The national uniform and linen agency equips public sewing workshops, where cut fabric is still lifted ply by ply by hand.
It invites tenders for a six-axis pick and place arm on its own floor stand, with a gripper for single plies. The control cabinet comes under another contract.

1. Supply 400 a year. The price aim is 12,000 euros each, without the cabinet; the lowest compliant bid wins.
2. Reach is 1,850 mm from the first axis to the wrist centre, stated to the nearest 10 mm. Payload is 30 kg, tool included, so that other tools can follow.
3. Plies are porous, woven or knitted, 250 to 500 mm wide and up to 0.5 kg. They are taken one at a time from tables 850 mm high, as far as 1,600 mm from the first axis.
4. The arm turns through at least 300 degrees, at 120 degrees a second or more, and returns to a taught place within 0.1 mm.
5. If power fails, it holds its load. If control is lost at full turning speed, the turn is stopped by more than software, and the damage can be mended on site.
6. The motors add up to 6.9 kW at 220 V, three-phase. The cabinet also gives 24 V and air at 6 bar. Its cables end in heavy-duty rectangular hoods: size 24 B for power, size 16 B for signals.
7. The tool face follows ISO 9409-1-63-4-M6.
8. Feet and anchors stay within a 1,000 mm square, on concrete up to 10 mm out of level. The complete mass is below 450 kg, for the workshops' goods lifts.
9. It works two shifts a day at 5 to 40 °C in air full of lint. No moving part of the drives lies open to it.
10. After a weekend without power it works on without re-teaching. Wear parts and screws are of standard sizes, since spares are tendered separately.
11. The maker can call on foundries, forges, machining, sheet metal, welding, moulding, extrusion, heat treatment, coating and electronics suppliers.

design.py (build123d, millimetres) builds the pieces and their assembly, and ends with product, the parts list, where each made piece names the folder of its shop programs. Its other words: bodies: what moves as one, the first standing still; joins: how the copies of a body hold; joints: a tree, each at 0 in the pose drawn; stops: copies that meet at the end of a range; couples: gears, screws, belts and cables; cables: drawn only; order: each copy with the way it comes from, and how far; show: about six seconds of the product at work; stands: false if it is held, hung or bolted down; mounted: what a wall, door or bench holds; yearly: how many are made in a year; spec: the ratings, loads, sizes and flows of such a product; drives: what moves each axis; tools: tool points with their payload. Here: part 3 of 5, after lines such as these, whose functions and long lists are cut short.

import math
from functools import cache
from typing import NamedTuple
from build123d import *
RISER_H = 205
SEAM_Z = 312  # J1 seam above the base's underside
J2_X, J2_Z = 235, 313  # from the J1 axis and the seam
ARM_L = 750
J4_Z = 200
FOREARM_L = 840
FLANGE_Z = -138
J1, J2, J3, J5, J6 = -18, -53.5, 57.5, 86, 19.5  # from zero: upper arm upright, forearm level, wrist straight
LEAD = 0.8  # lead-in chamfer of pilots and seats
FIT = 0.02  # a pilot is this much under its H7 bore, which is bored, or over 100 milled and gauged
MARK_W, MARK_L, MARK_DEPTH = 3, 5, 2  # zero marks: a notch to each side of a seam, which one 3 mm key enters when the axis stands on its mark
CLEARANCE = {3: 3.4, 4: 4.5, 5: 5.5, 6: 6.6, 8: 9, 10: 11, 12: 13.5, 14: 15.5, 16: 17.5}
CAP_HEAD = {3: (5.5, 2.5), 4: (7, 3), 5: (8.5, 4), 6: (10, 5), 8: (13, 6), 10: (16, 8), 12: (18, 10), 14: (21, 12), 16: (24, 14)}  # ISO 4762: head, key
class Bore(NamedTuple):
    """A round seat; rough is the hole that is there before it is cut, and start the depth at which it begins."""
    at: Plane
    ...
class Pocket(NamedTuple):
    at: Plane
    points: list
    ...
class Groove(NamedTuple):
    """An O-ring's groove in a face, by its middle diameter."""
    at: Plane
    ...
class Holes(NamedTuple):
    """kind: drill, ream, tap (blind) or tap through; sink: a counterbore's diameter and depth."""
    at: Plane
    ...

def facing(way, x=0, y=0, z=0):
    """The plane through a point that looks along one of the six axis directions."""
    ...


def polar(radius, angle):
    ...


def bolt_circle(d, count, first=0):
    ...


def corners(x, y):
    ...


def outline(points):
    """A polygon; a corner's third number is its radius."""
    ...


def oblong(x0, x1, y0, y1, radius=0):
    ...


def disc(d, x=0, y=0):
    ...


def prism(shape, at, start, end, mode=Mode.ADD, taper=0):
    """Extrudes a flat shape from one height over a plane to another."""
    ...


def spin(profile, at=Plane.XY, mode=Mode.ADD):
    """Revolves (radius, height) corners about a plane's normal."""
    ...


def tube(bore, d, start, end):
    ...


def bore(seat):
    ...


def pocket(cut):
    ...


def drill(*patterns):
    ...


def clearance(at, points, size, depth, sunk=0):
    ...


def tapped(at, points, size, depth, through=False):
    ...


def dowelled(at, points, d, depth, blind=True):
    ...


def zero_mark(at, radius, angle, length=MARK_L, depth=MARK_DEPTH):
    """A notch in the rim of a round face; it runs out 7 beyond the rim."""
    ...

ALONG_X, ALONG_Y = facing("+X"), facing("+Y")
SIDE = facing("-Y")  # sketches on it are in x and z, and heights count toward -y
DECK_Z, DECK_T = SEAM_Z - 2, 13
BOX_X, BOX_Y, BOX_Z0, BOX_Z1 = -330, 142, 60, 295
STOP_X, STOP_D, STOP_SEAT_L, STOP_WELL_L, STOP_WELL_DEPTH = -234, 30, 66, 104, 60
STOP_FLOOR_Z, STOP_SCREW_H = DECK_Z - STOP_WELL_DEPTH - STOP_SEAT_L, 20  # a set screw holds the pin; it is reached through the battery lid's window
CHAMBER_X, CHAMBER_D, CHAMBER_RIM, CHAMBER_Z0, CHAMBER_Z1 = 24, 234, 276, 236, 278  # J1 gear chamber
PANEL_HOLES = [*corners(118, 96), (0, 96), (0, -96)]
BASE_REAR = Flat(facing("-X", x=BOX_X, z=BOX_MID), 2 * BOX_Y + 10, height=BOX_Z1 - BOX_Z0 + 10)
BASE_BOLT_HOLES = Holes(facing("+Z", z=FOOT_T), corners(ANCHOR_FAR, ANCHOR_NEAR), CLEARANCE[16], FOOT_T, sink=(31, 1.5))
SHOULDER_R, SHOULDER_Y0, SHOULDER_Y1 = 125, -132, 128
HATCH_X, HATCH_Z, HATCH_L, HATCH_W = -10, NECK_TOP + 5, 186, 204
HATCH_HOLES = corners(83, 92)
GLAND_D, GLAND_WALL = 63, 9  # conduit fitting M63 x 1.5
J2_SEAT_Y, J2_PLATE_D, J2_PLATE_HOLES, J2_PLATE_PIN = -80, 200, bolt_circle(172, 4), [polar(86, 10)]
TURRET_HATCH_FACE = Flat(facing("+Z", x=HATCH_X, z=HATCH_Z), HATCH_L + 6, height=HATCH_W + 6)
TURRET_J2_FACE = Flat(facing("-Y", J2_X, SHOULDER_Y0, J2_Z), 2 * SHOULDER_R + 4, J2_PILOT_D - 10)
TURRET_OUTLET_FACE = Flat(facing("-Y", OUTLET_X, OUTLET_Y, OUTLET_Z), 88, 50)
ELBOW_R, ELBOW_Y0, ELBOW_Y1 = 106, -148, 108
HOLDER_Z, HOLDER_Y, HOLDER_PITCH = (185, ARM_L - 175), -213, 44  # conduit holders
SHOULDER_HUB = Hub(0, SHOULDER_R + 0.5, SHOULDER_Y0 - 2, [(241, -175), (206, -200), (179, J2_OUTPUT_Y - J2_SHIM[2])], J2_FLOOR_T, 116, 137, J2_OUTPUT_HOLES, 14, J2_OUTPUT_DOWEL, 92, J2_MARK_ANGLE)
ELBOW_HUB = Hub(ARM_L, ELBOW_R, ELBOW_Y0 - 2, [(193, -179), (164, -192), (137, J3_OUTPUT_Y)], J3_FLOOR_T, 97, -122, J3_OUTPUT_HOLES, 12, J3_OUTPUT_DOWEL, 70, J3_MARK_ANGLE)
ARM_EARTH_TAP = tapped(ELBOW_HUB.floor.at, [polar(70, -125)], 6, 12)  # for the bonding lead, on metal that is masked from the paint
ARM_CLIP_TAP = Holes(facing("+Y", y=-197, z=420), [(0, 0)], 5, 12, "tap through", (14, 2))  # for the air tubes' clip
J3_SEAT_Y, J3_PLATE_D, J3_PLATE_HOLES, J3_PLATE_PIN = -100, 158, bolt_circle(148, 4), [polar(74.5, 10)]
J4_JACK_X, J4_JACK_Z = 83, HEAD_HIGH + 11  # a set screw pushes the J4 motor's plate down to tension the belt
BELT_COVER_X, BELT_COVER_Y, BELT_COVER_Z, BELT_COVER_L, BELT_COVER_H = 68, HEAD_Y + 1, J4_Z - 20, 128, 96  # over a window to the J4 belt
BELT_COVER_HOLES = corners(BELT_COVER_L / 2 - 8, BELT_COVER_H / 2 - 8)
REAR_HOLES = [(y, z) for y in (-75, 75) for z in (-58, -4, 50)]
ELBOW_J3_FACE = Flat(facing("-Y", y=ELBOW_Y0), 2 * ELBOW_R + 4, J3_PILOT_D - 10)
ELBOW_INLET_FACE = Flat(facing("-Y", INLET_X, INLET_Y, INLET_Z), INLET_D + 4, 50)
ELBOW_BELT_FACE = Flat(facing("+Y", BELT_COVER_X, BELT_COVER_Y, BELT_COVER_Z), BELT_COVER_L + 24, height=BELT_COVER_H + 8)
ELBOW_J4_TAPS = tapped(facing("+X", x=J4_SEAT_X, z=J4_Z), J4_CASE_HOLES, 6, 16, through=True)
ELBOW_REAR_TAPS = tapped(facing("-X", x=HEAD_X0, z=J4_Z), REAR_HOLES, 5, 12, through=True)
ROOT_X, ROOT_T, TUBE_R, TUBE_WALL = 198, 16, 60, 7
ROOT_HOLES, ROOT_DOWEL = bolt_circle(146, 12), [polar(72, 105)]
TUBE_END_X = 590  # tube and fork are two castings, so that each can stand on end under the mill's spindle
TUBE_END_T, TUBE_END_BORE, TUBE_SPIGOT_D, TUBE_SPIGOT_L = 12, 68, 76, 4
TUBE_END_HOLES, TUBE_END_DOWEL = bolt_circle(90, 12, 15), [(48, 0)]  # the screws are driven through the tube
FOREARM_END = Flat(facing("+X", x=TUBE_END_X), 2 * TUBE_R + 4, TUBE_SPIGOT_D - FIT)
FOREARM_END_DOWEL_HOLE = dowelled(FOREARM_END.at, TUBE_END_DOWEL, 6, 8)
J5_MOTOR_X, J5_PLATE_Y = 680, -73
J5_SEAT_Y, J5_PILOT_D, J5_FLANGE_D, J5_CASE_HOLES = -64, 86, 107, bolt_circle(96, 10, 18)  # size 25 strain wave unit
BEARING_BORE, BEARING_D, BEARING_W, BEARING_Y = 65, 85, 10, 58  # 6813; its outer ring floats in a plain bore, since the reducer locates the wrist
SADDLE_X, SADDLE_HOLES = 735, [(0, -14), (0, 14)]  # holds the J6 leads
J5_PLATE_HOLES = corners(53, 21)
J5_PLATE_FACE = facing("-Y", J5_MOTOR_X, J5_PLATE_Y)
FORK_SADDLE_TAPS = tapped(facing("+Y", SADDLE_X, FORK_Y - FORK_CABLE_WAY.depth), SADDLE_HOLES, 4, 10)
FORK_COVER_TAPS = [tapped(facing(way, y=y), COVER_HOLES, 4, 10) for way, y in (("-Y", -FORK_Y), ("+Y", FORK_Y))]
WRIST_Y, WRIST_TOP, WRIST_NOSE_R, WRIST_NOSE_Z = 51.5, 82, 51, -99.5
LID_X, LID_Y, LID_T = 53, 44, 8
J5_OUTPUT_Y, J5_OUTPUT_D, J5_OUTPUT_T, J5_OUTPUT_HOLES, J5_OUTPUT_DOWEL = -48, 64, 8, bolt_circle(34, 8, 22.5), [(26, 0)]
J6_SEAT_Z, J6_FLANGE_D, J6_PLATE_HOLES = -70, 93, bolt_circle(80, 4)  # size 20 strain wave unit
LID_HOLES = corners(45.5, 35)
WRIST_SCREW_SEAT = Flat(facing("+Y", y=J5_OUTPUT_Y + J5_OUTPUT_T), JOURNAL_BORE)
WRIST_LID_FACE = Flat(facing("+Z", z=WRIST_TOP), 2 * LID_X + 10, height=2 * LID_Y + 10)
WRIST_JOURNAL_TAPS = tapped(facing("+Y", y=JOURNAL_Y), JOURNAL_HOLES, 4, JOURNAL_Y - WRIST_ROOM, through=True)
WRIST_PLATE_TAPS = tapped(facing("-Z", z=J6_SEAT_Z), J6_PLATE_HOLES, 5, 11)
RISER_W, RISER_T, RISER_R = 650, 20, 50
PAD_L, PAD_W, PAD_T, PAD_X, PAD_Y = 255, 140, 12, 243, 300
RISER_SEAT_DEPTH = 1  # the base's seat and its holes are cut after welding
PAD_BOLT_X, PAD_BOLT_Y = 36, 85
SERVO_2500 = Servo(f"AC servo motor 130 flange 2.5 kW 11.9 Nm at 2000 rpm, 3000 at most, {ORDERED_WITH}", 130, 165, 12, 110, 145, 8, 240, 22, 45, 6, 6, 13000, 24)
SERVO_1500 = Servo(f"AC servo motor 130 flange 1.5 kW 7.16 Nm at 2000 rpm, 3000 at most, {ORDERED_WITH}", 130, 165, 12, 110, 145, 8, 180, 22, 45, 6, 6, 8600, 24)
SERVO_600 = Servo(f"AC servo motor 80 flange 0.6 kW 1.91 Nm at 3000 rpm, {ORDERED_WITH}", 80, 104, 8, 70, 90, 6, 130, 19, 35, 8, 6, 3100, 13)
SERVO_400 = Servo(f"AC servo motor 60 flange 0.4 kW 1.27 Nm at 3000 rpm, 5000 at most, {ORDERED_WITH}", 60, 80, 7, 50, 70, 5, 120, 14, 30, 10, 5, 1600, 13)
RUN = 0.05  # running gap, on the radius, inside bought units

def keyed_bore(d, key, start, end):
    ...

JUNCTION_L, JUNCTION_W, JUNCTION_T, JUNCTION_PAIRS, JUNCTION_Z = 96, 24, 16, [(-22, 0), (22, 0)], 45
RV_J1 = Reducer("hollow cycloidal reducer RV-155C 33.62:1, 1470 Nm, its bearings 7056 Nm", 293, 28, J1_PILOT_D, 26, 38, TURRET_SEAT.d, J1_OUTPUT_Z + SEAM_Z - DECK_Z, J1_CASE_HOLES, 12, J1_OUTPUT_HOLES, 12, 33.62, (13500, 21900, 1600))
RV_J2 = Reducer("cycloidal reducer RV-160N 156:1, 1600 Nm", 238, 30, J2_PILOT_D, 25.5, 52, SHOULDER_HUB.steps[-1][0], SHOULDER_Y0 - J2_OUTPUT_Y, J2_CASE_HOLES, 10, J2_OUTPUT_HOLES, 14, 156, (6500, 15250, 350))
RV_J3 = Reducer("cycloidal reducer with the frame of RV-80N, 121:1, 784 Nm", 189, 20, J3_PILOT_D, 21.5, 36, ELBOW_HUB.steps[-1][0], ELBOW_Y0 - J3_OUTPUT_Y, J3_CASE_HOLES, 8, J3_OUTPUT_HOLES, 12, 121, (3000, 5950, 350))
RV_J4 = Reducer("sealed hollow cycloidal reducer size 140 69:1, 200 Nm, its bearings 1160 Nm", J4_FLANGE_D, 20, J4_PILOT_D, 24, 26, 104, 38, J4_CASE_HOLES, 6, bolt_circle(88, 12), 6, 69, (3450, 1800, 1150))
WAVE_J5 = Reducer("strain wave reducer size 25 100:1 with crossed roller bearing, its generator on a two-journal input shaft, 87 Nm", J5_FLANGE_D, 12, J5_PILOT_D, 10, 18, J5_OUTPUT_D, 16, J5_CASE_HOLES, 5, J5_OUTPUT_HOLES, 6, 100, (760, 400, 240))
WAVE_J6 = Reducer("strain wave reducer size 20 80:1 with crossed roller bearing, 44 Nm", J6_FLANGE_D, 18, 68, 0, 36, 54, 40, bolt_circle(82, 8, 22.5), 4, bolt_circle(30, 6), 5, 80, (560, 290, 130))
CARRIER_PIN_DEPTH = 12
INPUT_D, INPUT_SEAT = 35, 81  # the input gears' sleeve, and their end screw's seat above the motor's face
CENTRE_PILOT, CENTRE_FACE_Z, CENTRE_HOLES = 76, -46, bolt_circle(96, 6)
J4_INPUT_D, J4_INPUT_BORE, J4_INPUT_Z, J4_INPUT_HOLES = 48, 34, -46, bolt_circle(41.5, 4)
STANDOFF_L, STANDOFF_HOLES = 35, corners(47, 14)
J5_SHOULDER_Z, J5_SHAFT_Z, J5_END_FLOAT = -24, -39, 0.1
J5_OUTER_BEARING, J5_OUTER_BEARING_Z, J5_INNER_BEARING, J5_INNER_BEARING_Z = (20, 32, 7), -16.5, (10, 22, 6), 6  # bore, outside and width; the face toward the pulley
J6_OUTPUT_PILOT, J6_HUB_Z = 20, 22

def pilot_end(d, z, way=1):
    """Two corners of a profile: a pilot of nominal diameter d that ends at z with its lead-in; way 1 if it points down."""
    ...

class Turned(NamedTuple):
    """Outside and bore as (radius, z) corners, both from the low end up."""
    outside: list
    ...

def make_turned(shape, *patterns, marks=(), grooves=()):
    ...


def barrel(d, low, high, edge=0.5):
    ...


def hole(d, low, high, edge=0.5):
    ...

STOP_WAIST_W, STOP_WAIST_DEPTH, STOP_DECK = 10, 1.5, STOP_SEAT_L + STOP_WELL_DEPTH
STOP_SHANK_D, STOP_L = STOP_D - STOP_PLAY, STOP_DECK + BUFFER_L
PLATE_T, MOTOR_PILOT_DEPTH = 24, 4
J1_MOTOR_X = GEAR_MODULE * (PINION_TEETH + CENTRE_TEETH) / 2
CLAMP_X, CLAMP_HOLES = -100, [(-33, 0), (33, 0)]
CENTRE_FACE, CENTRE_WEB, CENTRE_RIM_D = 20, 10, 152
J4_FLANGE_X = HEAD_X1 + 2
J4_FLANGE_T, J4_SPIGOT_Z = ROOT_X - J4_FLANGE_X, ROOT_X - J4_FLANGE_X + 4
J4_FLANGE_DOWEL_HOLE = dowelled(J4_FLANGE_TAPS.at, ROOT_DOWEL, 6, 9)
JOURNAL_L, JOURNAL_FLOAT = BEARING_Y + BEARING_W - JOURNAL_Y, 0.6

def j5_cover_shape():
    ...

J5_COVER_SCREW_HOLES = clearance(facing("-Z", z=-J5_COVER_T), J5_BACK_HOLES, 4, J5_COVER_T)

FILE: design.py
def make_j5_input_cover():
    return make_turned(j5_cover_shape(), J5_COVER_SCREW_HOLES)


def make_washer_plate(d, bore_d, thickness, holes=(), hole_d=0):
    with BuildPart() as plate:
        with BuildSketch():
            Circle(d / 2)
            Circle(bore_d / 2, mode=Mode.SUBTRACT)
            if holes:
                with Locations(*holes):
                    Circle(hole_d / 2, mode=Mode.SUBTRACT)
        extrude(amount=thickness)
    return plate.part


PRESSURE_RING = (45, 20, 2)  # spreads the J5 output screws' load on the aluminium: outside, bore, thickness


def make_j5_pressure_ring():
    return make_washer_plate(*PRESSURE_RING, J5_OUTPUT_HOLES, CLEARANCE[6])


# end washers hold a hub against its shoulder, and on J5 are the pulley's second flange: outside, bore, thickness
PINION_WASHER, J4_WASHER, J5_WASHER = (32, CLEARANCE[6], 3), (26, CLEARANCE[6], 2), (36, CLEARANCE[5], 2)


def make_pinion_washer():
    return make_washer_plate(*PINION_WASHER)


def make_j4_pulley_washer():
    return make_washer_plate(*J4_WASHER)


def make_j5_pulley_washer():
    return make_washer_plate(*J5_WASHER)


# ---------------------------------------------------------------- HTD 5M belts and pulleys
BELT_PITCH, BELT_PITCH_LINE, BELT_BACK = 5, 0.57, 1.7
GAP_D, GAP_DEPTH, TOOTH_TIP_R, FLANGE_T = 3.3, 2.2, 0.5, 2


class Pulley(NamedTuple):
    """Its teeth run from z = start; hub: the outside below them, as (radius, z) corners."""
    teeth: int
    start: float
    width: float
    hub: list
    bore: list

    @property
    def radius(self):
        return self.teeth * BELT_PITCH / (2 * math.pi) - BELT_PITCH_LINE

    @property
    def length(self):
        return self.start + self.width


def flanged_hub(hub_d, flange_d, length):
    return [(hub_d / 2 - 0.5, 0), (hub_d / 2, 0.5), (hub_d / 2, length - FLANGE_T), (flange_d / 2, length - FLANGE_T), (flange_d / 2, length)]


# each J4 pulley has one flange, on opposite sides: the belt goes onto the input pulley from behind, and the motor's pulley then slides into it
J4_MOTOR_PULLEY, J4_INPUT_FLANGE_D = Pulley(28, 11, 17, flanged_hub(32, 50, 11), hole(SERVO_600.shaft, 0, 28)), 68
J4_INPUT_PULLEY = Pulley(40, 0, 19, [], [(J4_INPUT_BORE / 2, 0), (J4_INPUT_BORE / 2, 4), (J4_INPUT_D / 2, 4), *hole(J4_INPUT_D, 0, 19 + FLANGE_T)[2:]])
J4_INPUT_PULLEY_HOLES = clearance(facing("+Z", z=4), J4_INPUT_HOLES, 3, 4)
J5_PULLEY = Pulley(20, 7, 17, flanged_hub(22, J5_WASHER[0], 7), hole(SERVO_400.shaft, 0, 24))

J5_INPUT_PULLEY = Pulley(20, FLANGE_T, 17, [(J5_WASHER[0] / 2, 0), (J5_WASHER[0] / 2, FLANGE_T)], hole(SERVO_400.shaft, 0, 19))  # without a hub, so that the belt runs close to the bearing
J4_CENTRES, J5_CENTRES = 69.3, FOREARM_L - J5_MOTOR_X  # belts of 310 and 420
J4_BELT_W, J5_BELT_W = 15, 15


def toothed_section(pulley):
    """HTD grooves: a round root that flares into the radius of each tooth's tip."""
    with BuildSketch() as section:
        Circle(pulley.radius)
        with PolarLocations(pulley.radius - GAP_DEPTH + GAP_D / 2, pulley.teeth):
            Circle(GAP_D / 2, mode=Mode.SUBTRACT)
        fillet([v for v in section.vertices() if math.hypot(v.X, v.Y) > pulley.radius - 0.01], TOOTH_TIP_R)
    return section.sketch.face()


def make_pulley(pulley, motor=None):
    with BuildPart() as part:
        prism(toothed_section(pulley), Plane.XY, pulley.start, pulley.length)
        if pulley.hub:
            spin([(0, 0), *pulley.hub, (0, pulley.start)])
        else:
            spin(tube(0, J4_INPUT_FLANGE_D, pulley.length, pulley.length + FLANGE_T))
        spin([(0, 0), *pulley.bore, (0, pulley.bore[-1][1])], mode=Mode.SUBTRACT)
        if motor:
            keyed_bore(motor.shaft, motor.key, 0, pulley.length)
        else:
            drill(J4_INPUT_PULLEY_HOLES)
    return part.part


def band(large, small, centres, thickness):
    """A strap round two radii: the large one at the origin, the small one along -x."""
    lean = math.degrees(math.asin((large - small) / centres))

    def loop(extra):
        (x0, y0), (x1, y1) = polar(large + extra, 90 + lean), polar(small + extra, 90 + lean)
        with BuildLine() as line:
            ThreePointArc((x0, -y0), (large + extra, 0), (x0, y0))
            Line((x0, y0), (x1 - centres, y1))
            ThreePointArc((x1 - centres, y1), (-centres - small - extra, 0), (x1 - centres, -y1))
            Line((x1 - centres, -y1), (x0, -y0))
        return line.wire()

    return Face(loop(thickness), [loop(0)])


def make_belt(large, small, centres, width):
    """The belt's back round its two pulleys; its teeth are left out."""
    with BuildPart() as belt:
        prism(band(large.radius, small.radius, centres, BELT_BACK), Plane.XY, 0, width)
    return belt.part


# ---------------------------------------------------------------- slotted motor plates, which tension the belts: z = 0 is the motor's face
SLIDE_T, SLIDE_TRAVEL = 8, 4
J4_SLIDE_OUTLINE = (-53, 53, -41, J4_CENTRES + 25, 8)
J4_JACK_L = 60
J4_SLIDE_WAY = 40  # for the leads that enter the J4 sleeve
J5_SLIDE_OUTLINE = (-62, 62, -34, 34, 11)
J4_SLIDE_TAPS = tapped(facing("+Z", z=SLIDE_T), SERVO_600.holes, 6, SLIDE_T, through=True)
J5_SLIDE_TAPS = tapped(J4_SLIDE_TAPS.at, SERVO_400.holes, 5, SLIDE_T, through=True)
J4_SLIDE_PILOT, J5_SLIDE_PILOT = (Bore(J4_SLIDE_TAPS.at, motor.pilot, SLIDE_T, motor.pilot - 2) for motor in (SERVO_600, SERVO_400))
SLIDE_SLOT = (SLIDE_TRAVEL + CLEARANCE[5], CLEARANCE[5], CLEARANCE[5] / 2, SLIDE_T)
J4_SLIDE_SLOTS = Pocket(Plane((0, 0, SLIDE_T), x_dir=(0, 1, 0), z_dir=(0, 0, 1)), [(y + J4_CENTRES, x) for x, y in STANDOFF_HOLES], *SLIDE_SLOT)
J5_SLIDE_SLOTS = Pocket(J5_SLIDE_TAPS.at, J5_PLATE_HOLES, *SLIDE_SLOT)


def make_j4_motor_plate():
    with BuildPart() as plate:
        with BuildSketch():
            add(oblong(*J4_SLIDE_OUTLINE))
            with Locations((0, J4_CENTRES - 2)):
                Circle(J4_SLIDE_WAY / 2, mode=Mode.SUBTRACT)
        extrude(amount=SLIDE_T)
        bore(J4_SLIDE_PILOT)
        pocket(J4_SLIDE_SLOTS)
        drill(J4_SLIDE_TAPS)
    return plate.part


def make_j5_motor_plate():
    with BuildPart() as plate:
        prism(oblong(*J5_SLIDE_OUTLINE), Plane.XY, 0, SLIDE_T)
        bore(J5_SLIDE_PILOT)
        pocket(J5_SLIDE_SLOTS)
        drill(J5_SLIDE_TAPS)
    return plate.part


# ---------------------------------------------------------------- J6: z runs toward the tool
J6_PLATE_T = 12
J6_PLATE = Turned(barrel(J6_FLANGE_D - FIT, 0, J6_PLATE_T, LEAD), hole(SERVO_400.pilot, 0, J6_PLATE_T))
J6_PLATE_MOTOR_TAPS = tapped(facing("+Z", z=J6_PLATE_T), SERVO_400.holes, 5, J6_PLATE_T, through=True)
J6_PLATE_CASE_TAPS = tapped(J6_PLATE_MOTOR_TAPS.at, WAVE_J6.case_holes, 4, J6_PLATE_T, through=True)
J6_PLATE_SCREW_HOLES = clearance(J6_PLATE_MOTOR_TAPS.at, J6_PLATE_HOLES, 5, J6_PLATE_T, 5.5)
J6_PLATE_GROOVES = [Groove(at, d, 2.1, 1.15, 1.5) for at, d in ((J6_PLATE_MOTOR_TAPS.at, 59.5), (facing("-Z"), 55.5))]  # seal the reducer's case and the motor's face inside all screws
NOSE_L, NOSE_SEAM_Z, J6_MARK_ANGLE = 27, 12, 180
NOSE_RING = Turned([(WRIST_NOSE_R - 0.5, 0), (WRIST_NOSE_R, 0.5), (WRIST_NOSE_R, NOSE_L - 3), (WRIST_NOSE_R - 3, NOSE_L)], hole(WAVE_J6.pilot_d + 0.1, 0, NOSE_L), seam=(NOSE_SEAM_Z, 2 * WRIST_NOSE_R))
NOSE_SCREW_HOLES = clearance(facing("+Z", z=NOSE_L), WAVE_J6.case_holes, 4, NOSE_L, 4.5)
# the tool flange is ISO 9409-1-63-4-M6, whose recess is free for 6 and more above the heads of its own screws; z = 0 on the reducer's output
TOOL_FLANGE_D, TOOL_PILOT_D, TOOL_PILOT_DEPTH, TOOL_HOLES, TOOL_DOWEL = 80, 40, 11.5, bolt_circle(63, 4, 45), [(31.5, 0)]
TOOL_FLANGE_L, TOOL_FLANGE_T = J6_SEAT_Z - J6_PLATE_T - WAVE_J6.output_z - FLANGE_Z, 10
TOOL_FLANGE = Turned([*pilot_end(J6_OUTPUT_PILOT, -2.5), ((J6_OUTPUT_PILOT - FIT) / 2, 0), (WAVE_J6.output_d / 2, 0), (WAVE_J6.output_d / 2, TOOL_FLANGE_L - TOOL_FLANGE_T),
                      *barrel(TOOL_FLANGE_D, TOOL_FLANGE_L - TOOL_FLANGE_T, TOOL_FLANGE_L)],
                     [(7, -2.5), (7, TOOL_FLANGE_L - TOOL_PILOT_DEPTH), (TOOL_PILOT_D / 2, TOOL_FLANGE_L - TOOL_PILOT_DEPTH), *hole(TOOL_PILOT_D, 0, TOOL_FLANGE_L)[2:]])
TOOL_FLANGE_SCREW_HOLES = clearance(facing("+Z", z=TOOL_FLANGE_L - TOOL_PILOT_DEPTH), WAVE_J6.output_holes, 5, TOOL_FLANGE_L - TOOL_PILOT_DEPTH)
TOOL_FLANGE_TAPS = tapped(facing("+Z", z=TOOL_FLANGE_L), TOOL_HOLES, 6, TOOL_FLANGE_T, through=True)
TOOL_FLANGE_DOWEL_HOLE = dowelled(TOOL_FLANGE_TAPS.at, TOOL_DOWEL, 6, 6)
TOOL_FLANGE_MARK = zero_mark(TOOL_FLANGE_TAPS.at, TOOL_FLANGE_D / 2, J6_MARK_ANGLE, TOOL_FLANGE_T)
NOSE_MARK = zero_mark(NOSE_SCREW_HOLES.at, WRIST_NOSE_R, J6_MARK_ANGLE, MARK_DEPTH, WRIST_NOSE_R - TOOL_FLANGE_D / 2 + MARK_DEPTH)


def make_j6_motor_plate():
    return make_turned(J6_PLATE, J6_PLATE_MOTOR_TAPS, J6_PLATE_CASE_TAPS, J6_PLATE_SCREW_HOLES, grooves=J6_PLATE_GROOVES)


def make_nose_ring():
    return make_turned(NOSE_RING, NOSE_SCREW_HOLES, marks=[NOSE_MARK])


def make_tool_flange():
    return make_turned(TOOL_FLANGE, TOOL_FLANGE_SCREW_HOLES, TOOL_FLANGE_TAPS, TOOL_FLANGE_DOWEL_HOLE, marks=[TOOL_FLANGE_MARK])


# ---------------------------------------------------------------- flat covers: z = 0 on their seat
SHEET_T, PANEL_T = 3, 5  # the panel carries M4 threads
LID_EDGE, LID_R, LID_NOTCH_R = 2, 9, 5
LID_NOTCHES = Pocket(facing("+Z", z=LID_T), corners(*(v + LID_NOTCH_R for v in LID_HOLES[0])), 4 * LID_NOTCH_R, 4 * LID_NOTCH_R, LID_NOTCH_R, 4.5)
LID_SCREW_HOLES = clearance(LID_NOTCHES.at.offset(-LID_NOTCHES.depth), LID_HOLES, 4, LID_T - LID_NOTCHES.depth)
HATCH_OUTLINE = (-HATCH_L / 2, HATCH_L / 2, -HATCH_W / 2, HATCH_W / 2, 10)
REAR_OUTLINE, REAR_T = (-85, 85, -78, 75, 18), 4
PANEL_OUTLINE = (-132, 132, -108, 108, 10)
BELT_COVER_OUTLINE = (-BELT_COVER_L / 2, BELT_COVER_L / 2, -BELT_COVER_H / 2, BELT_COVER_H / 2, 10)
SOCKET_X, SOCKET_Y, SOCKET_W, SOCKET_HOLE_X, SOCKET_END = 78, 12, 36, 16, 17  # a cut-out is SOCKET_END shorter than its holes' pitch
SOCKETS = {-SOCKET_X: 130, SOCKET_X: 103}  # Han 24 B for power and Han 16 B for the encoders, by their holes' pitch: neither takes the other's hood
PANEL_SOCKET_HOLES = [(x + u, SOCKET_Y + v) for x, pitch in SOCKETS.items() for u, v in corners(SOCKET_HOLE_X, pitch / 2)]
BOARD_L, BOARD_W, BOARD_T, BOARD_HOLES, BOARD_LIFT, BOARD_PLUG_Y = 70, 110, 1.6, corners(30, 50), 10, 44
CELL_Y, EARTH_AT = (-32, -10), (0, -76)
# the board stands on a lid of its own between the sockets, and comes out with it on a long lead, so that the cells are changed with all else in place
BATTERY_WINDOW, BATTERY_LID_OUTLINE, BATTERY_LID_HOLES = (BOARD_L + 6, BOARD_W + 6, 4), (-47, 47, -71, 71, 8), corners(30, 64.5)
PANEL_TAPS = tapped(facing("+Z", z=PANEL_T), PANEL_SOCKET_HOLES + [(x, SOCKET_Y + y) for x, y in BATTERY_LID_HOLES], 4, PANEL_T, through=True)
BATTERY_LID_TAPS = tapped(PANEL_TAPS.at, BOARD_HOLES, 3, PANEL_T, through=True)
RATING_L, RATING_H, RATING_T, RATING_X, RATING_Z = 116, 58, 1, -262, 252


def lid_blank():
    with BuildPart() as blank:
        with BuildSketch():
            RectangleRounded(2 * LID_X, 2 * LID_Y, LID_R)
        extrude(amount=LID_T)
    return blank.part


def make_wrist_lid():
    with BuildPart() as lid:
        add(lid_blank())
        chamfer(lid.edges().group_by(Axis.Z)[-1], LID_EDGE)
        pocket(LID_NOTCHES)
        drill(LID_SCREW_HOLES)
    return lid.part


def make_flat_cover(shape, thickness, holes):
    with BuildPart() as cover:
        prism(oblong(*shape), Plane.XY, 0, thickness)
        drill(clearance(facing("+Z", z=thickness), holes, 5, thickness))
    return cover.part


def make_turret_hatch():
    return make_flat_cover(HATCH_OUTLINE, SHEET_T, HATCH_HOLES)


def make_elbow_rear_cover():
    with BuildPart() as cover:
        add(make_flat_cover(REAR_OUTLINE, REAR_T, REAR_HOLES))
        drill(clearance(facing("+Z", y=JUNCTION_Z, z=REAR_T), JUNCTION_PAIRS, 4, REAR_T))
    return cover.part


def make_belt_cover():
    return make_flat_cover(BELT_COVER_OUTLINE, REAR_T, BELT_COVER_HOLES)


def make_connector_panel():
    with BuildPart() as panel:
        add(make_flat_cover(PANEL_OUTLINE, PANEL_T, PANEL_HOLES))
        with BuildSketch():
            for x, pitch in SOCKETS.items():
                with Locations((x, SOCKET_Y)):
                    RectangleRounded(SOCKET_W, pitch - SOCKET_END, 2)
            with Locations((0, SOCKET_Y)):
                RectangleRounded(*BATTERY_WINDOW)
        extrude(amount=PANEL_T, mode=Mode.SUBTRACT)
        drill(PANEL_TAPS, clearance(PANEL_TAPS.at, [EARTH_AT], 6, PANEL_T))
    return panel.part


def make_battery_lid():
    with BuildPart() as lid:
        prism(oblong(*BATTERY_LID_OUTLINE), Plane.XY, 0, PANEL_T)
        drill(BATTERY_LID_TAPS, clearance(BATTERY_LID_TAPS.at, BATTERY_LID_HOLES, 4, PANEL_T))
    return lid.part


def make_rating_plate():
    with BuildPart() as plate:
        with BuildSketch():
            RectangleRounded(RATING_L, RATING_H, 3)
        extrude(amount=RATING_T)
    return plate.part


def make_battery_board():
    """Two 3.6 V lithium cells keep the six encoders' turn counts while the cabinet is off."""
    with BuildPart() as board:
        with BuildSketch():
            Rectangle(BOARD_L, BOARD_W)
            with Locations(*BOARD_HOLES):
                Circle(1.6, mode=Mode.SUBTRACT)
            with Locations(*((0, y) for y in CELL_Y)), Locations((-23.25, 6), (23.25, -6)):  # Keystone 2460 holders
                Circle(1.32, mode=Mode.SUBTRACT)
        extrude(amount=BOARD_T)
    return board.part


# ---------------------------------------------------------------- gripper: origin on the tool flange, z pointing away from it
BEAM_X0, BEAM_X1, BEAM_W, BEAM_T = -32, 483, 90, 20
RAIL_L, RAIL_W, RAIL_T, RAIL_X = 500, 60, 20, (272, 449)
SLOT_X, SLOT_Y0, SLOT_Y1 = 17, 75, 225
RAIL_HOLES = corners(17, 28)
PICKER_Y, PICKER_L, PICKER_W, PICKER_H = 100, 56, 46, 70
NEEDLE_STROKE, NEEDLE_TILT = 6, 45
BEAM_SCREW_HOLES = clearance(facing("+Z", z=BEAM_T), TOOL_HOLES, 6, BEAM_T, 9)
BEAM_PILOT = Bore(facing("-Z"), TOOL_PILOT_D, 5, lead=0.5)
BEAM_DOWEL_HOLE = dowelled(BEAM_PILOT.at, TOOL_DOWEL, 6, 7)
BEAM_TAPS = tapped(BEAM_SCREW_HOLES.at, [(x + u, v) for x in RAIL_X for u, v in RAIL_HOLES], 6, 14)
SLOT_PLACES = corners(SLOT_X, (SLOT_Y0 + SLOT_Y1) / 2)
RAIL_HEAD_SLOTS, RAIL_SLOTS = (Pocket(Plane((0, 0, 0), x_dir=(0, 1, 0), z_dir=(0, 0, -1)), [(y, x) for x, y in SLOT_PLACES], SLOT_Y1 - SLOT_Y0 + w, w, w / 2, depth) for w, depth in ((9.5, 6), (5.5, RAIL_T)))
RAIL_SCREW_HOLES = clearance(facing("+Z", z=RAIL_T), RAIL_HOLES, 6, RAIL_T, 7)
SPIGOT = Turned(barrel(TOOL_PILOT_D - FIT, -6, 5), hole(30, -6, 5))


def make_tool_beam():
    with BuildPart() as beam:
        prism(oblong(BEAM_X0, BEAM_X1, -BEAM_W / 2, BEAM_W / 2), Plane.XY, 0, BEAM_T)
        bore(BEAM_PILOT)
        drill(BEAM_SCREW_HOLES, BEAM_DOWEL_HOLE, BEAM_TAPS)
    return beam.part


def make_tool_rail():
    with BuildPart() as rail:
        prism(oblong(-RAIL_W / 2, RAIL_W / 2, -RAIL_L / 2, RAIL_L / 2), Plane.XY, 0, RAIL_T)
        pocket(RAIL_HEAD_SLOTS)
        pocket(RAIL_SLOTS)
        drill(RAIL_SCREW_HOLES)
    return rail.part


def make_tool_spigot():
    return make_turned(SPIGOT)


# each head drives two rows of needles crosswise into the ply
NEEDLE_ROWS = [Pos(side * 13, -side * 6, PICKER_H - 16) * Rot(X=-side * NEEDLE_TILT) for side in (-1, 1)]
NEEDLES, NEEDLE_L = [(-6, 0), (0, 0), (6, 0)], 21
PICKER_PORTS = [(-PICKER_L / 2 - 9, y, 16) for y in (-10, 10)]


def make_needle_head():
    with BuildPart() as head:
        prism(oblong(-PICKER_L / 2, PICKER_L / 2, -PICKER_W / 2, PICKER_W / 2, 2), Plane.XY, 0, PICKER_H)
        for row in NEEDLE_ROWS:
            prism(oblong(-9 - RUN, 9 + RUN, -5 - RUN, 5 + RUN), Plane(row), -12, NEEDLE_STROKE, Mode.SUBTRACT)
            drill(Holes(Plane(row).offset(30), NEEDLES, 1.4, 30))
        for x, y, z in PICKER_PORTS:
            spin(tube(6, 12, 0, 9), facing("+X", x, y, z))
        drill(Holes(facing("-Z"), [(-SLOT_X, 0), (SLOT_X, 0)], 5, 14))
        for way, y in (("-Y", -PICKER_W / 2), ("+Y", PICKER_W / 2)):  # the stroke's window and its setting screw
            pocket(Pocket(facing(way, y=y, z=PICKER_H / 2 - 2), [(0, 0)], 26, 9, 1, 3))
            drill(Holes(facing(way, y=y, z=PICKER_H - 10), [(0, 0)], 4, 2))
    return head.part


def make_needle_row():
    with BuildPart() as row:
        prism(oblong(-9, 9, -5, 5), Plane.XY, -12, 0)
        with BuildSketch():
            with Locations(*NEEDLES):
                Circle(0.6)
        extrude(amount=NEEDLE_L)
    return row.part


def make_y_fitting():
    """Push-in, for 6 mm tube: in from -z, out at both +z ends."""
    with BuildPart() as fitting:
        spin([(0, -20), (6, -20), (6, -17), (5, -17), (5, -15), (6.5, -15), (6.5, 0), (0, 0)])
        with BuildSketch(Plane.XY.offset(-3)):
            SlotCenterToCenter(13, 13.4)
        extrude(amount=7)
        for x in (-6.5, 6.5):
            spin([(0, 0), (6.2, 0), (6.2, 15), (5, 15), (5, 17), (6, 17), (6, 20), (0, 20)], facing("+Z", x=x))
        drill(Holes(facing("+Z", z=20), [(-6.5, 0), (6.5, 0)], 6, 14), Holes(facing("-Z", z=-20), [(0, 0)], 6, 14))
    return fitting.part


# ---------------------------------------------------------------- other bought parts
CONDUIT_D, FITTING_L, FITTING_BORE, HOLDER_RISE = 54, 50, 48, 50


def make_conduit_fitting():
    with BuildPart() as fitting:
        spin([(FITTING_BORE / 2, -19), (GLAND_D / 2, -19), (GLAND_D / 2, 0), (36, 0), (36, 9), (33, 11), (33, FITTING_L - 10), (34.5, FITTING_L - 9), (34.5, FITTING_L, 2), (CONDUIT_D / 2 + 0.5, FITTING_L),
              (CONDUIT_D / 2 + 0.5, 14), (FITTING_BORE / 2, 14)])
    return fitting.part


def make_fitting_nut():
    with BuildPart() as nut:
        with BuildSketch():
            RegularPolygon(38, 12)
            Circle(GLAND_D / 2, mode=Mode.SUBTRACT)
        extrude(amount=8)
    return nut.part


HOLDER_T = 18


def make_conduit_holder():
    """Stands on z = 0 with its eye along y."""
    half, eye = HOLDER_PITCH / 2 + 9, CONDUIT_D + 1
    with BuildPart() as holder:
        with BuildSketch(SIDE):
            add(oblong(-half, half, 0, HOLDER_RISE))
            with Locations((0, HOLDER_RISE)):
                Circle(eye / 2 + 6)
                Circle(eye / 2, mode=Mode.SUBTRACT)
        extrude(amount=HOLDER_T / 2, both=True)
        spin(tube(FITTING_BORE, eye + 12, HOLDER_T / 2, HOLDER_T / 2 + CLAMP_T), facing("+Y", z=HOLDER_RISE))
        drill(Holes(facing("-Z"), [(-HOLDER_PITCH / 2, 0), (HOLDER_PITCH / 2, 0)], 6, 14))
    return holder.part


LUG_T, LUG_END, EARTH_D, EARTH_WASHER_T = 1, 22, 5, 0.7


def make_earth_lug():
    """A crimped ring lug; its barrel lies along +x."""
    with BuildPart() as lug:
        with BuildSketch():
            Circle(6)
            add(oblong(0, LUG_END - 6, -2.5, 2.5))
            Circle(3.2, mode=Mode.SUBTRACT)
        extrude(amount=LUG_T)
        spin(tube(EARTH_D, EARTH_D + 2, LUG_END - 10, LUG_END), facing("+X", z=EARTH_D / 2 + LUG_T + 0.2))
    return lug.part


AIR_D, CLIP_T, CLIP_EYES, CLIP_EYE_Z = 6, 6, (-20.5, -13.5), 8
TIE_X, TIE_ANGLE, TIE_W, TIE_T, TIE_BIGHT = 262, -50, 5, 1.2, 8.2


def make_tube_clip():
    """For the two air tubes, which run along y."""
    with BuildPart() as clip:
        spin(tube(0, 12, 0, CLIP_T))
        prism(outline([(0, 3), (0, CLIP_T), (-9, CLIP_T), (-9, 13, 3), (-25, 13, 3), (-25, 3, 2)]), SIDE, -5, 5)
        for x in CLIP_EYES:
            prism(disc(AIR_D, x, CLIP_EYE_Z), SIDE, -5, 5, Mode.SUBTRACT)
        drill(clearance(facing("+Z", z=CLIP_T), [(0, 0)], 5, CLIP_T))
    return clip.part


def make_cable_tie():
    """Round the forearm's tube, and over the two air tubes on its -x side."""
    with BuildPart() as tie:
        prism(band(TUBE_R, TIE_BIGHT, TUBE_R - 1, TIE_T), Plane.XY, -TIE_W / 2, TIE_W / 2)
        prism(oblong(TUBE_R + TIE_T / 2, TUBE_R + 6, -4, 4, 1), Plane.XY, -4, 4)
    return tie.part


CLAMP_BORE, CLAMP_RISE, CLAMP_T = 44, 76, 16  # harness clamp


def make_harness_clamp():
    with BuildPart() as clamp:
        with BuildSketch(SIDE):
            add(oblong(-41, 41, 0, 6))
            add(oblong(-12, 12, 0, CLAMP_RISE))
            with Locations((0, CLAMP_RISE)):
                Circle(CLAMP_BORE / 2 + 4)
                Circle(CLAMP_BORE / 2, mode=Mode.SUBTRACT)
        extrude(amount=CLAMP_T / 2, both=True)
        drill(clearance(facing("+Z", z=6), CLAMP_HOLES, 6, 6))
    return clamp.part


def make_grommet(seat_d, leads):
    """Slit to each hole."""
    with BuildPart() as grommet:
        with BuildSketch():
            Circle(seat_d / 2 + 0.2)
            for at, d in leads:
                with Locations(at):
                    Circle(d / 2, mode=Mode.SUBTRACT)
        extrude(amount=CLAMP_T / 2, both=True)
    return grommet.part


SADDLE_H, SADDLE_LEAD = 8, 3.5


def make_saddle(leads):
    with BuildPart() as saddle:
        with BuildSketch(ALONG_X):
            add(oblong(-19, 19, 0, SADDLE_H))
            for y, d in zip((SADDLE_LEAD, -SADDLE_LEAD), leads):
                with Locations((y, SADDLE_H / 2)):
                    Circle(d / 2, mode=Mode.SUBTRACT)
        extrude(amount=5, both=True)
        drill(clearance(facing("+Z", z=SADDLE_H), SADDLE_HOLES, 4, SADDLE_H))
    return saddle.part


SOCKET_DEPTH = 16


def make_socket(pitch):
    """Bulkhead housing with its insert."""
    w, h, end = SOCKET_W, pitch - SOCKET_END, pitch / 2
    with BuildPart() as socket:
        prism(oblong(-22, 22, -end - 5, end + 5, 5), Plane.XY, 0, 5)
        prism(oblong(-21, 21, 5 - end, end - 5, 4), Plane.XY, 5, 29)
        prism(oblong(-w / 2 + 1, w / 2 - 1, -h / 2 + 1, h / 2 - 1, 2), Plane.XY, -SOCKET_DEPTH, 0)
        prism(oblong(-18, 18, 9 - end, end - 9, 3), Plane.XY, 14, 29, Mode.SUBTRACT)
        drill(clearance(facing("+Z", z=5), corners(SOCKET_HOLE_X, end), 4, 5))
    return socket.part


def make_ring(bore_d, d, length):
    with BuildPart() as ring:
        spin(tube(bore_d, d, 0, length))
    return ring.part


def make_lip_seal(bore_d, d, width):
    r, outer = bore_d / 2, d / 2
    with BuildPart() as seal:
        spin([(r + 1.5, 0), (outer, 0), (outer, width), (outer - 1.5, width), (outer - 1.5, 1.5), (r + 2.5, 1.5), (r + 2, width - 1), (r, width - 1), (r, width - 2.5)])
    return seal.part


def make_o_ring(bore_d, cord):
    with BuildPart() as ring:
        Torus((bore_d + cord) / 2, cord / 2)
    return ring.part


def make_bearing_ring(bore_d, d, width, outer):
    """The inner ring is drawn with the balls' path."""
    low, high, near, far = bore_d / 2, d / 2, 0.3 * width, 0.7 * width
    land, split, race = (low + share * (high - low) for share in (0.35, 0.7, 0.8))
    with BuildPart() as ring:
        if outer:
            spin([(split, 0), (high, 0), (high, width), (split, width), (split, far), (race, far), (race, near), (split, near)])
        else:
            spin([(low, 0), (land, 0), (land, near + RUN), (race - RUN, near + RUN), (race - RUN, far - RUN), (land, far - RUN), (land, width), (low, width)])
    return ring.part


def hex_prism(across, start, end, mode=Mode.ADD):
    prism(outline(bolt_circle(across / math.cos(math.pi / 6), 6)), Plane.XY, start, end, mode)


def shank(d, length):
    tip = min(0.12 * d, 0.6)
    spin([(0, -length), (d / 2 - tip, -length), (d / 2, tip - length), (d / 2, 0), (0, 0)])


@cache
def make_cap_screw(d, length):
    head, key = CAP_HEAD[d]
    with BuildPart() as screw:
        shank(d, length)
        spin([(0, 0), (head / 2, 0), (head / 2, 0.9 * d), (head / 2 - 0.09 * d, d), (0, d)])
        hex_prism(key, 0.45 * d, d, Mode.SUBTRACT)
    return screw.part


BUTTON_HEAD = {5: (9.5, 2.75, 3)}  # ISO 7380-1: head, height, key


def make_button_screw(d, length):
    head, height, key = BUTTON_HEAD[d]
    with BuildPart() as screw:
        shank(d, length)
        spin([(0, 0), (head / 2, 0), (head / 2, 0.3), (head / 4, height), (0, height)])
        hex_prism(key, 0.45 * height, height, Mode.SUBTRACT)
    return screw.part


def make_hex_bolt(d, length, across, head):
    with BuildPart() as bolt:
        shank(d, length)
        hex_prism(across, 0, head)
    return bolt.part


def make_nut(d, across, height):
    with BuildPart() as nut:
        hex_prism(across, 0, height)
        spin(tube(0, d, 0, height), mode=Mode.SUBTRACT)
    return nut.part


def make_stud(d, length, key=0, key_depth=4):
    with BuildPart() as stud:
        shank(d, length)
        if key:
            hex_prism(key, -key_depth, 0, Mode.SUBTRACT)
    return stud.part


def make_dowel(d, length):
    with BuildPart() as dowel:
        spin([(0, 0), *barrel(d, 0, length, 0.1 * d), (0, length)])
    return dowel.part


def make_diamond_pin(d, length, shank_l):
    """Its head locates along y only."""
    with BuildPart() as pin:
        add(make_dowel(d, length))
        for side in (-1, 1):
            prism(outline([(side * x, y) for x, y in ((1, -d / 2), (d, -d / 2), (d, d / 2), (1, d / 2), (0.42 * d, 0))][::side]), Plane.XY, shank_l, length, Mode.SUBTRACT)
    return pin.part


# a dowel beside a pilot only clocks, and the screws carry the torque on degreased faces: its diamond head has room along the radius, and begins below the joint face
CLOCKING_PRESS, CLOCKING_PLAY, CLOCKING_SUNK = 0.01, 0.05, 1


def make_clocking_pin(d, length, seat_l):
    shank_l = seat_l - CLOCKING_SUNK
    with BuildPart() as pin:
        add(make_diamond_pin(d + CLOCKING_PRESS, length, shank_l))
        spin(tube(d - CLOCKING_PLAY, 2 * d, shank_l, length), mode=Mode.SUBTRACT)
    return pin.part


def make_standoff(d, length, across, stud):
    with BuildPart() as standoff:
        shank(d, stud)
        hex_prism(across, 0, length)
        drill(Holes(facing("+Z", z=length), [(0, 0)], d, min(12, length - 2)))
    return standoff.part


# ---------------------------------------------------------------- where everything stands
def on(frame, plane):
    return frame * plane.location


BASE = Pos(0, 0, RISER_H)
TURRET = BASE * Pos(0, 0, SEAM_Z) * Rot(Z=J1)
ARM = TURRET * Pos(J2_X, 0, J2_Z) * Rot(Y=J2)
ELBOW = ARM * Pos(0, 0, ARM_L) * Rot(Y=J3)
FOREARM = ELBOW * Pos(0, 0, J4_Z)
WRIST = FOREARM * Pos(FOREARM_L, 0, 0) * Rot(Y=J5 - 90)
TOOL = on(WRIST * Rot(Z=J6), facing("-Z", z=FLANGE_Z))
FLOOR, FLIP, BACK = Location(), Rot(X=180), (0, 0, -1)

RISER_TOP = Pos(0, 0, RISER_H + RISER_SEAT_DEPTH - RISER_T)
FEET = [Pos(x, y, PAD_T / 2) * Rot(X=180 * (y < 0)) * Rot(Y=180 * (x < 0)) * Pos(0, 0, -PAD_T / 2) for x, y in corners(PAD_X, PAD_Y)]
ANCHORS, JACKS = (corners(PAD_X + side * PAD_BOLT_X, PAD_Y + PAD_BOLT_Y) for side in (1, -1))
PANEL = on(BASE, BASE_REAR.at)
BATTERY_LID = PANEL * Pos(0, SOCKET_Y, PANEL_T)
BOARD = BATTERY_LID * FLIP * Pos(0, 0, BOARD_LIFT)
RATING_PLATE_AT = on(BASE, facing("-Y", RATING_X, -BOX_Y, RATING_Z))
HATCH = on(TURRET, TURRET_HATCH_FACE.at)
REAR_COVER = on(ELBOW, ELBOW_REAR_TAPS.at)
JUNCTION_AT, BELT_COVER = REAR_COVER * Pos(0, JUNCTION_Z, 0) * Rot(Z=180), on(ELBOW, ELBOW_BELT_FACE.at)
SIDE_COVERS = [on(FOREARM, taps.at) for taps in FORK_COVER_TAPS]
OUTLETS = [on(TURRET, TURRET_OUTLET_FACE.at), on(ELBOW, ELBOW_INLET_FACE.at)]
HOLDERS = [on(ARM, facing("-Y", y=HOLDER_Y, z=z)) * Rot(Z=turn) for z, turn in zip(HOLDER_Z, (0, 180))]
LUG_AT = on(ARM, ARM_EARTH_TAP.at) * Pos(*ARM_EARTH_TAP.points[0]) * Rot(Z=-90)
CLIP_AT, TIE_AT = on(ARM, ARM_CLIP_TAP.at.offset(-ARM_CLIP_TAP.sink[1])), on(FOREARM, facing("+X", x=TIE_X)) * Rot(Z=TIE_ANGLE)

J1_CASE, J1_OUTPUT = BASE * Pos(0, 0, DECK_Z), TURRET * Pos(0, 0, DECK_Z - SEAM_Z)
J1_PLATE_AT = BASE * Pos(CHAMBER_X, 0, CHAMBER_Z0 - PLATE_T)
J1_MOTOR = J1_PLATE_AT * Pos(J1_MOTOR_X - CHAMBER_X, 0, 0) * Rot(Z=90)
J1_PINION = J1_MOTOR * Pos(0, 0, SERVO_1500.shoulder)
J1_GEAR = J1_CASE * Pos(0, 0, CENTRE_FACE_Z - CENTRE_FACE)
J1_SLEEVE_AT = J1_OUTPUT * Pos(0, 0, RV_J1.output_z)
J1_CLAMP = J1_PLATE_AT * FLIP * Pos(CLAMP_X, 0, 0) * Rot(Z=90)

J2_CASE, J2_OUTPUT = on(TURRET, TURRET_J2_FACE.at), on(ARM, facing("-Y", y=SHOULDER_Y0))
J2_PLATE_AT = on(TURRET, facing("-Y", J2_X, J2_SEAT_Y, J2_Z))
J2_MOTOR = J2_PLATE_AT * Rot(Z=90)
J3_CASE, J3_OUTPUT = on(ELBOW, ELBOW_J3_FACE.at), on(ARM, facing("-Y", y=ELBOW_Y0, z=ARM_L))
J3_MOTOR = on(ELBOW, facing("-Y", y=J3_SEAT_Y))

J4_CASE = on(ELBOW, ELBOW_J4_TAPS.at)
J4_SLIDE_Z = -RV_J4.pilot_l - STANDOFF_L - SLIDE_T
J4_MOTOR = J4_CASE * Pos(0, -J4_CENTRES, J4_SLIDE_Z)
J4_MOTOR_PULLEY_AT, J4_INPUT_PULLEY_AT = J4_MOTOR * Pos(0, 0, SERVO_600.shoulder), J4_CASE * Pos(0, 0, J4_INPUT_Z - 4)
J4_BELT_AT = J4_CASE * Pos(0, 0, J4_SLIDE_Z + SERVO_600.shoulder + J4_MOTOR_PULLEY.start + 1) * Rot(Z=90)
J4_JACK_AT = ELBOW * Pos(J4_JACK_X, 0, J4_Z - J4_CENTRES + J4_SLIDE_OUTLINE[3] + J4_JACK_L)
J4_FLANGE_AT, TUBE_END = on(FOREARM, facing("+X", x=J4_FLANGE_X)), on(FOREARM, FOREARM_END.at)

J5_CASE, J5_OUTPUT = on(FOREARM, facing("+Y", FOREARM_L, J5_SEAT_Y)), on(WRIST, facing("+Y", y=J5_SEAT_Y))
J5_INPUT = on(FOREARM, facing("-Y", FOREARM_L, J5_SEAT_Y + J5_SHOULDER_Z))
J5_SLIDE = on(FOREARM, J5_PLATE_FACE)
J5_MOTOR = J5_SLIDE * Rot(Z=90)
J5_PULLEYS = [J5_MOTOR * Pos(0, 0, SERVO_400.shoulder), J5_INPUT]
J5_PULLEY_ENDS = [place * Pos(0, 0, pulley.length) for place, pulley in zip(J5_PULLEYS, (J5_PULLEY, J5_INPUT_PULLEY))]
J5_COVER_AT, J5_OUTER_AT, J5_INNER_AT = (J5_CASE * Pos(0, 0, z) for z in (-WAVE_J5.front, J5_OUTER_BEARING_Z, J5_INNER_BEARING_Z))
J5_BEARING = on(FOREARM, facing("+Y", FOREARM_L, BEARING_Y))
JOURNAL_AT, PRESSURE_RING_AT, SADDLE_AT = on(WRIST, WRIST_JOURNAL_TAPS.at), on(WRIST, WRIST_SCREW_SEAT.at), on(FOREARM, FORK_SADDLE_TAPS.at)
JOURNAL_GROMMET_AT = JOURNAL_AT * Pos(0, 0, JOURNAL_L + 1 - CLAMP_T / 2)

J6_PLATE_AT = on(WRIST, WRIST_PLATE_TAPS.at)
J6_MOTOR, J6_CASE = J6_PLATE_AT * Rot(Z=180), J6_PLATE_AT * Pos(0, 0, J6_PLATE_T)
NOSE_AT, TOOL_FLANGE_AT = J6_CASE * Pos(0, 0, WAVE_J6.flange_t), TOOL * Pos(0, 0, -TOOL_FLANGE_L)
LID_AT = on(WRIST, WRIST_LID_FACE.at)
RAILS = [TOOL * Pos(x, 0, BEAM_T) for x in RAIL_X]
PICKERS = [rail * Pos(0, y, RAIL_T) for rail in RAILS for y in (PICKER_Y, -PICKER_Y)]

MOTORS = {1: (SERVO_1500, J1_MOTOR), 2: (SERVO_2500, J2_MOTOR), 3: (SERVO_1500, J3_MOTOR), 4: (SERVO_600, J4_MOTOR), 5: (SERVO_400, J5_MOTOR), 6: (SERVO_400, J6_MOTOR)}
PLUGS = {axis: [place * Pos(x, y, -motor.length) for x, y in motor.sockets] for axis, (motor, place) in MOTORS.items()}
JUNCTION_PLUGS = {axis: [JUNCTION_AT * Pos(x + u, y + v, -JUNCTION_T) for u, v in SERVO_400.sockets] for axis, (x, y) in zip((5, 6), JUNCTION_PAIRS)}
PLUG_PAIRS = [*PLUGS.values(), *JUNCTION_PLUGS.values()]

# the two air lines, needles out and needles in, each fork three times: where each fitting hangs, and the way it points
FORKS = [TOOL * Plane(at, z_dir=way).location for at, way in (((168, 6, -106), (3, 0.6, 2)), ((281, 2, -58), (3, 1, 0.8)), ((96, 46, -46), (-1, 2, 1)),
                                                            ((194, -6, -86), (3, 0.4, 1.6)), ((270, 16, -36), (3, 1, 0.8)), ((160, 22, -72), (-1, 2, 0.5)))]


# ---------------------------------------------------------------- the way of the harness
LEAD_D = {**dict.fromkeys((1, 2, 3), (10, 5)), **dict.fromkeys((4, 5, 6), (6, 5))}  # power and encoder lead
IN_BUNDLE = {1: ((14, 4), (10, 14)), 2: ((0, 15), (-11, 12)), 3: ((0, -14), (11, -11)), 4: ((-14, -3), (-11, -11)), 5: ((-4, 3), (-4, -4)), 6: ((4, 3), (4, -4))}
BOND_IN_BUNDLE = (-14, 5)  # the upper arm's bonding lead
IN_WRIST_BUNDLE = {5: ((-4, 4), (-4, -4)), 6: ((4, 4), (4, -4))}
IN_JOURNAL = ((-6, -4), (6, -4))
CONDUIT_Y = HOLDER_Y - HOLDER_RISE


def point(frame, *at):
    return [round(v, 3) for v in (frame * Pos(*at or (0, 0, 0))).position]


def way(frame, *along):
    return [round(v, 6) for v in (frame * Pos(*along or (0, 0, 1))).position - frame.position]


def route(*stations):
    """Stations are (body, frame, point) or (body, frame, point, direction); a missing direction is taken from the neighbours."""
    places = [Vector(point(frame, *at)) for _, frame, at, *_ in stations]
    out = []
    for k, (body, frame, _, *given) in enumerate(stations):
        legs = [(b - a).normalized() for a, b in zip(places[max(k - 1, 0):k + 1], places[max(k - 1, 0) + 1:k + 2])]
        out.append((body, places[k], (Vector(way(frame, *given[0])) if given else sum(legs, Vector())).normalized()))
    return out


def sections(stations, side):
    """A bundle's cross section at each station; its x starts along side and is carried round the bends."""
    out, side = [], Vector(side)
    for body, place, along in route(*stations):
        side = (side - along * side.dot(along)).normalized()
        out.append((body, Plane(place, x_dir=side, z_dir=along)))
    return out


def bundle(first_axis, bonded=True):
    return [lead for axis in range(first_axis, 7) for lead in zip(IN_BUNDLE[axis], LEAD_D[axis])] + [(BOND_IN_BUNDLE, EARTH_D)] * bonded


THROUGH_CLAMP = [("ground", J1_CLAMP, (0, y, CLAMP_RISE), (0, -1, 0)) for y in (40, -10)]
THROUGH_J1 = [("ground", BASE, (0, 0, 207), (0, 0, 1)), ("turret", TURRET, (0, 0, 84), (0, 0, 1))]
TO_OUTLET = [("turret", TURRET, at, along) for at, along in (((0, -2, 160), (0, 0, 1)), ((-22, 44, 210), (-0.4, 1, 0)), ((-46, 89, 163), (-0.1, 0, -1)), ((-48, 42, 116), (0, -1, 0)), ((-36, -34, 114), (0.4, -1, 0)))]
TO_OUTLET += [("turret", OUTLETS[0], (0, 0, -24), (0, 0, 1))]  # a free loop in the turret's neck takes up J1's turn
LOWER_LOOP = [("turret", OUTLETS[0], (0, 0, 16), (0, 0, 1)), ("turret", OUTLETS[0], (0, 0, FITTING_L + 4), (0, 0, 1)),
              *(("turret", TURRET, at) for at in ((44, -327, 95), (117, -384, 71), (207, -411, 94), (273, -413, 164))), ("turret", TURRET, (288, -386, 254), (-0.15, 0.45, 0.9)),
              ("upper arm", ARM, (11, -286, 80), (-0.15, 0.45, 0.9)), ("upper arm", ARM, (0, CONDUIT_Y, HOLDER_Z[0] - 12), (0, 0, 1)),
              ("upper arm", ARM, (0, CONDUIT_Y, HOLDER_Z[0] + HOLDER_T / 2), (0, 0, 1))]
THROUGH_ARM = [("upper arm", holder, (0, HOLDER_T / 2 + CLAMP_T + 4, HOLDER_RISE), (0, side, 0)) for holder, side in zip(HOLDERS, (1, -1))]  # straight from one grommet to the other, clear of the walls
UPPER_LOOP = [("upper arm", ARM, (0, CONDUIT_Y, HOLDER_Z[1] - HOLDER_T / 2), (0, 0, 1)), ("upper arm", ARM, (0, CONDUIT_Y, HOLDER_Z[1] + 12), (0, 0, 1)), ("upper arm", ARM, (38, -286, ARM_L - 62)),
              ("elbow", ELBOW, (66, -344, 42)), ("elbow", ELBOW, (46, -408, 92)), ("elbow", ELBOW, (28, -420, 150)), ("elbow", ELBOW, (14, -374, 199)), ("elbow", ELBOW, (4, -285, 208)),
              ("elbow", OUTLETS[1], (0, 0, FITTING_L + 4), (0, 0, -1)), ("elbow", OUTLETS[1], (0, 0, 16), (0, 0, -1))]
THROUGH_J4 = [("elbow", ELBOW, (72, 0, J4_Z), (1, 0, 0)), ("elbow", ELBOW, (100, 0, J4_Z), (1, 0, 0)), ("forearm", FOREARM, (215, 0, 0), (1, 0, 0)), ("forearm", FOREARM, (TUBE_END_X + 6, 14, 0), (1, 0.1, 0))]
TRUNK = sections([*THROUGH_CLAMP, *THROUGH_J1, *TO_OUTLET, *LOWER_LOOP, *THROUGH_ARM, *UPPER_LOOP, ("elbow", OUTLETS[1], (0, 0, -22), (0, 0, -1))], (0, 1, 0))
WRIST_TRUNK = sections(THROUGH_J4, way(ELBOW, 0, 1, 0))
IN_OUTLET, IN_ARM = len(THROUGH_CLAMP + THROUGH_J1 + TO_OUTLET) - 1, len(THROUGH_CLAMP + THROUGH_J1 + TO_OUTLET + LOWER_LOOP)
CLAMP_GROMMET_AT, *GROMMETS = (TRUNK[station][1].offset(along).location for station, along in ((1, -10), (IN_OUTLET, 24), (IN_ARM, -CLAMP_T / 2 - 4), (IN_ARM + 1, CLAMP_T / 2 + 4), (-1, -22)))


def spots(frame, points, z=0):
    return [frame * Pos(x, y, z) for x, y in points]


def seats(frame, holes):
    """Where the heads of a pattern's screws bear."""
    return spots(on(frame, holes.at), holes.points, -holes.sink[1] if holes.sink else 0)


def pin_seat(frame, at, z):
    """Where a clocking pin stands, with its two lands across the radius."""
    return frame * Pos(*at, z) * Rot(Z=math.degrees(math.atan2(at[1], at[0])))


def motor_seats(axis):
    motor, place = MOTORS[axis]
    return spots(place * FLIP, motor.holes, motor.flange_t)


def case_seats(frame, unit):
    return spots(frame, unit.case_holes, unit.flange_t)


HUBS = (SHOULDER_HUB, ELBOW_HUB)
J4_SLIDE_SEATS = spots(J4_CASE * FLIP, STANDOFF_HOLES, -J4_SLIDE_Z)
J5_SLIDE_SEATS = spots(J5_SLIDE, J5_PLATE_HOLES, SLIDE_T)
J2_OUTPUT_SEATS, J3_OUTPUT_SEATS = (seats(ARM, hub.screw_holes) for hub in HUBS)
ARM_PIN_SEATS = [pin_seat(frame, hub.dowel[0], unit.output_z - CARRIER_PIN_DEPTH) for frame, hub, unit in zip((J2_OUTPUT, J3_OUTPUT), HUBS, (RV_J2, RV_J3))]
FOREARM_PIN_SEATS = [pin_seat(J4_FLANGE_AT, ROOT_DOWEL[0], J4_FLANGE_T - J4_FLANGE_DOWEL_HOLE.depth), pin_seat(TUBE_END, TUBE_END_DOWEL[0], -FOREARM_END_DOWEL_HOLE.depth)]
OUTPUT_WASHER_T = 2.5  # hardened, so that the heads don't sink into the aluminium
FORK_SEATS, FORK_WASHER_T = spots(TUBE_END * FLIP, TUBE_END_HOLES, TUBE_END_T), 1.6
INPUT_SEATS = [motor * Pos(0, 0, INPUT_SEAT) for motor in (J2_MOTOR, J3_MOTOR)]
STOP_AT = J1_CASE * Pos(STOP_X, 0, 0)
STOP_SCREW_L = 20
STOP_SCREW_AT = on(BASE, facing("-X", STOP_X - STOP_SHANK_D / 2 + STOP_WAIST_DEPTH - STOP_SCREW_L, 0, STOP_FLOOR_Z + STOP_SCREW_H))
EARTH = PANEL * Pos(*EARTH_AT, 0)
BUTTON_HEADED = ("J5 pulley screw", "J5 input screw")  # a cap head would touch the side cover
SCREWS = {  # the others are ISO 4762, 12.9 on the reducers, all set with thread locker: body, size, length, seats
    "Base bolt": ("ground", 16, 40, seats(BASE, BASE_BOLT_HOLES)),
    "Panel screw": ("ground", 5, 12, spots(PANEL, PANEL_HOLES, PANEL_T)),
    "Socket screw": ("ground", 4, 10, spots(PANEL, PANEL_SOCKET_HOLES, PANEL_T + 5)),
    "Board screw": ("ground", 3, 6, spots(BOARD, BOARD_HOLES, BOARD_T)),
    "Battery lid screw": ("ground", 4, 10, spots(BATTERY_LID, BATTERY_LID_HOLES, PANEL_T)),
    "Earth screw": ("ground", 6, 16, [EARTH * FLIP]),
    "Harness clamp screw": ("ground", 6, 16, spots(J1_CLAMP, CLAMP_HOLES, 6)),
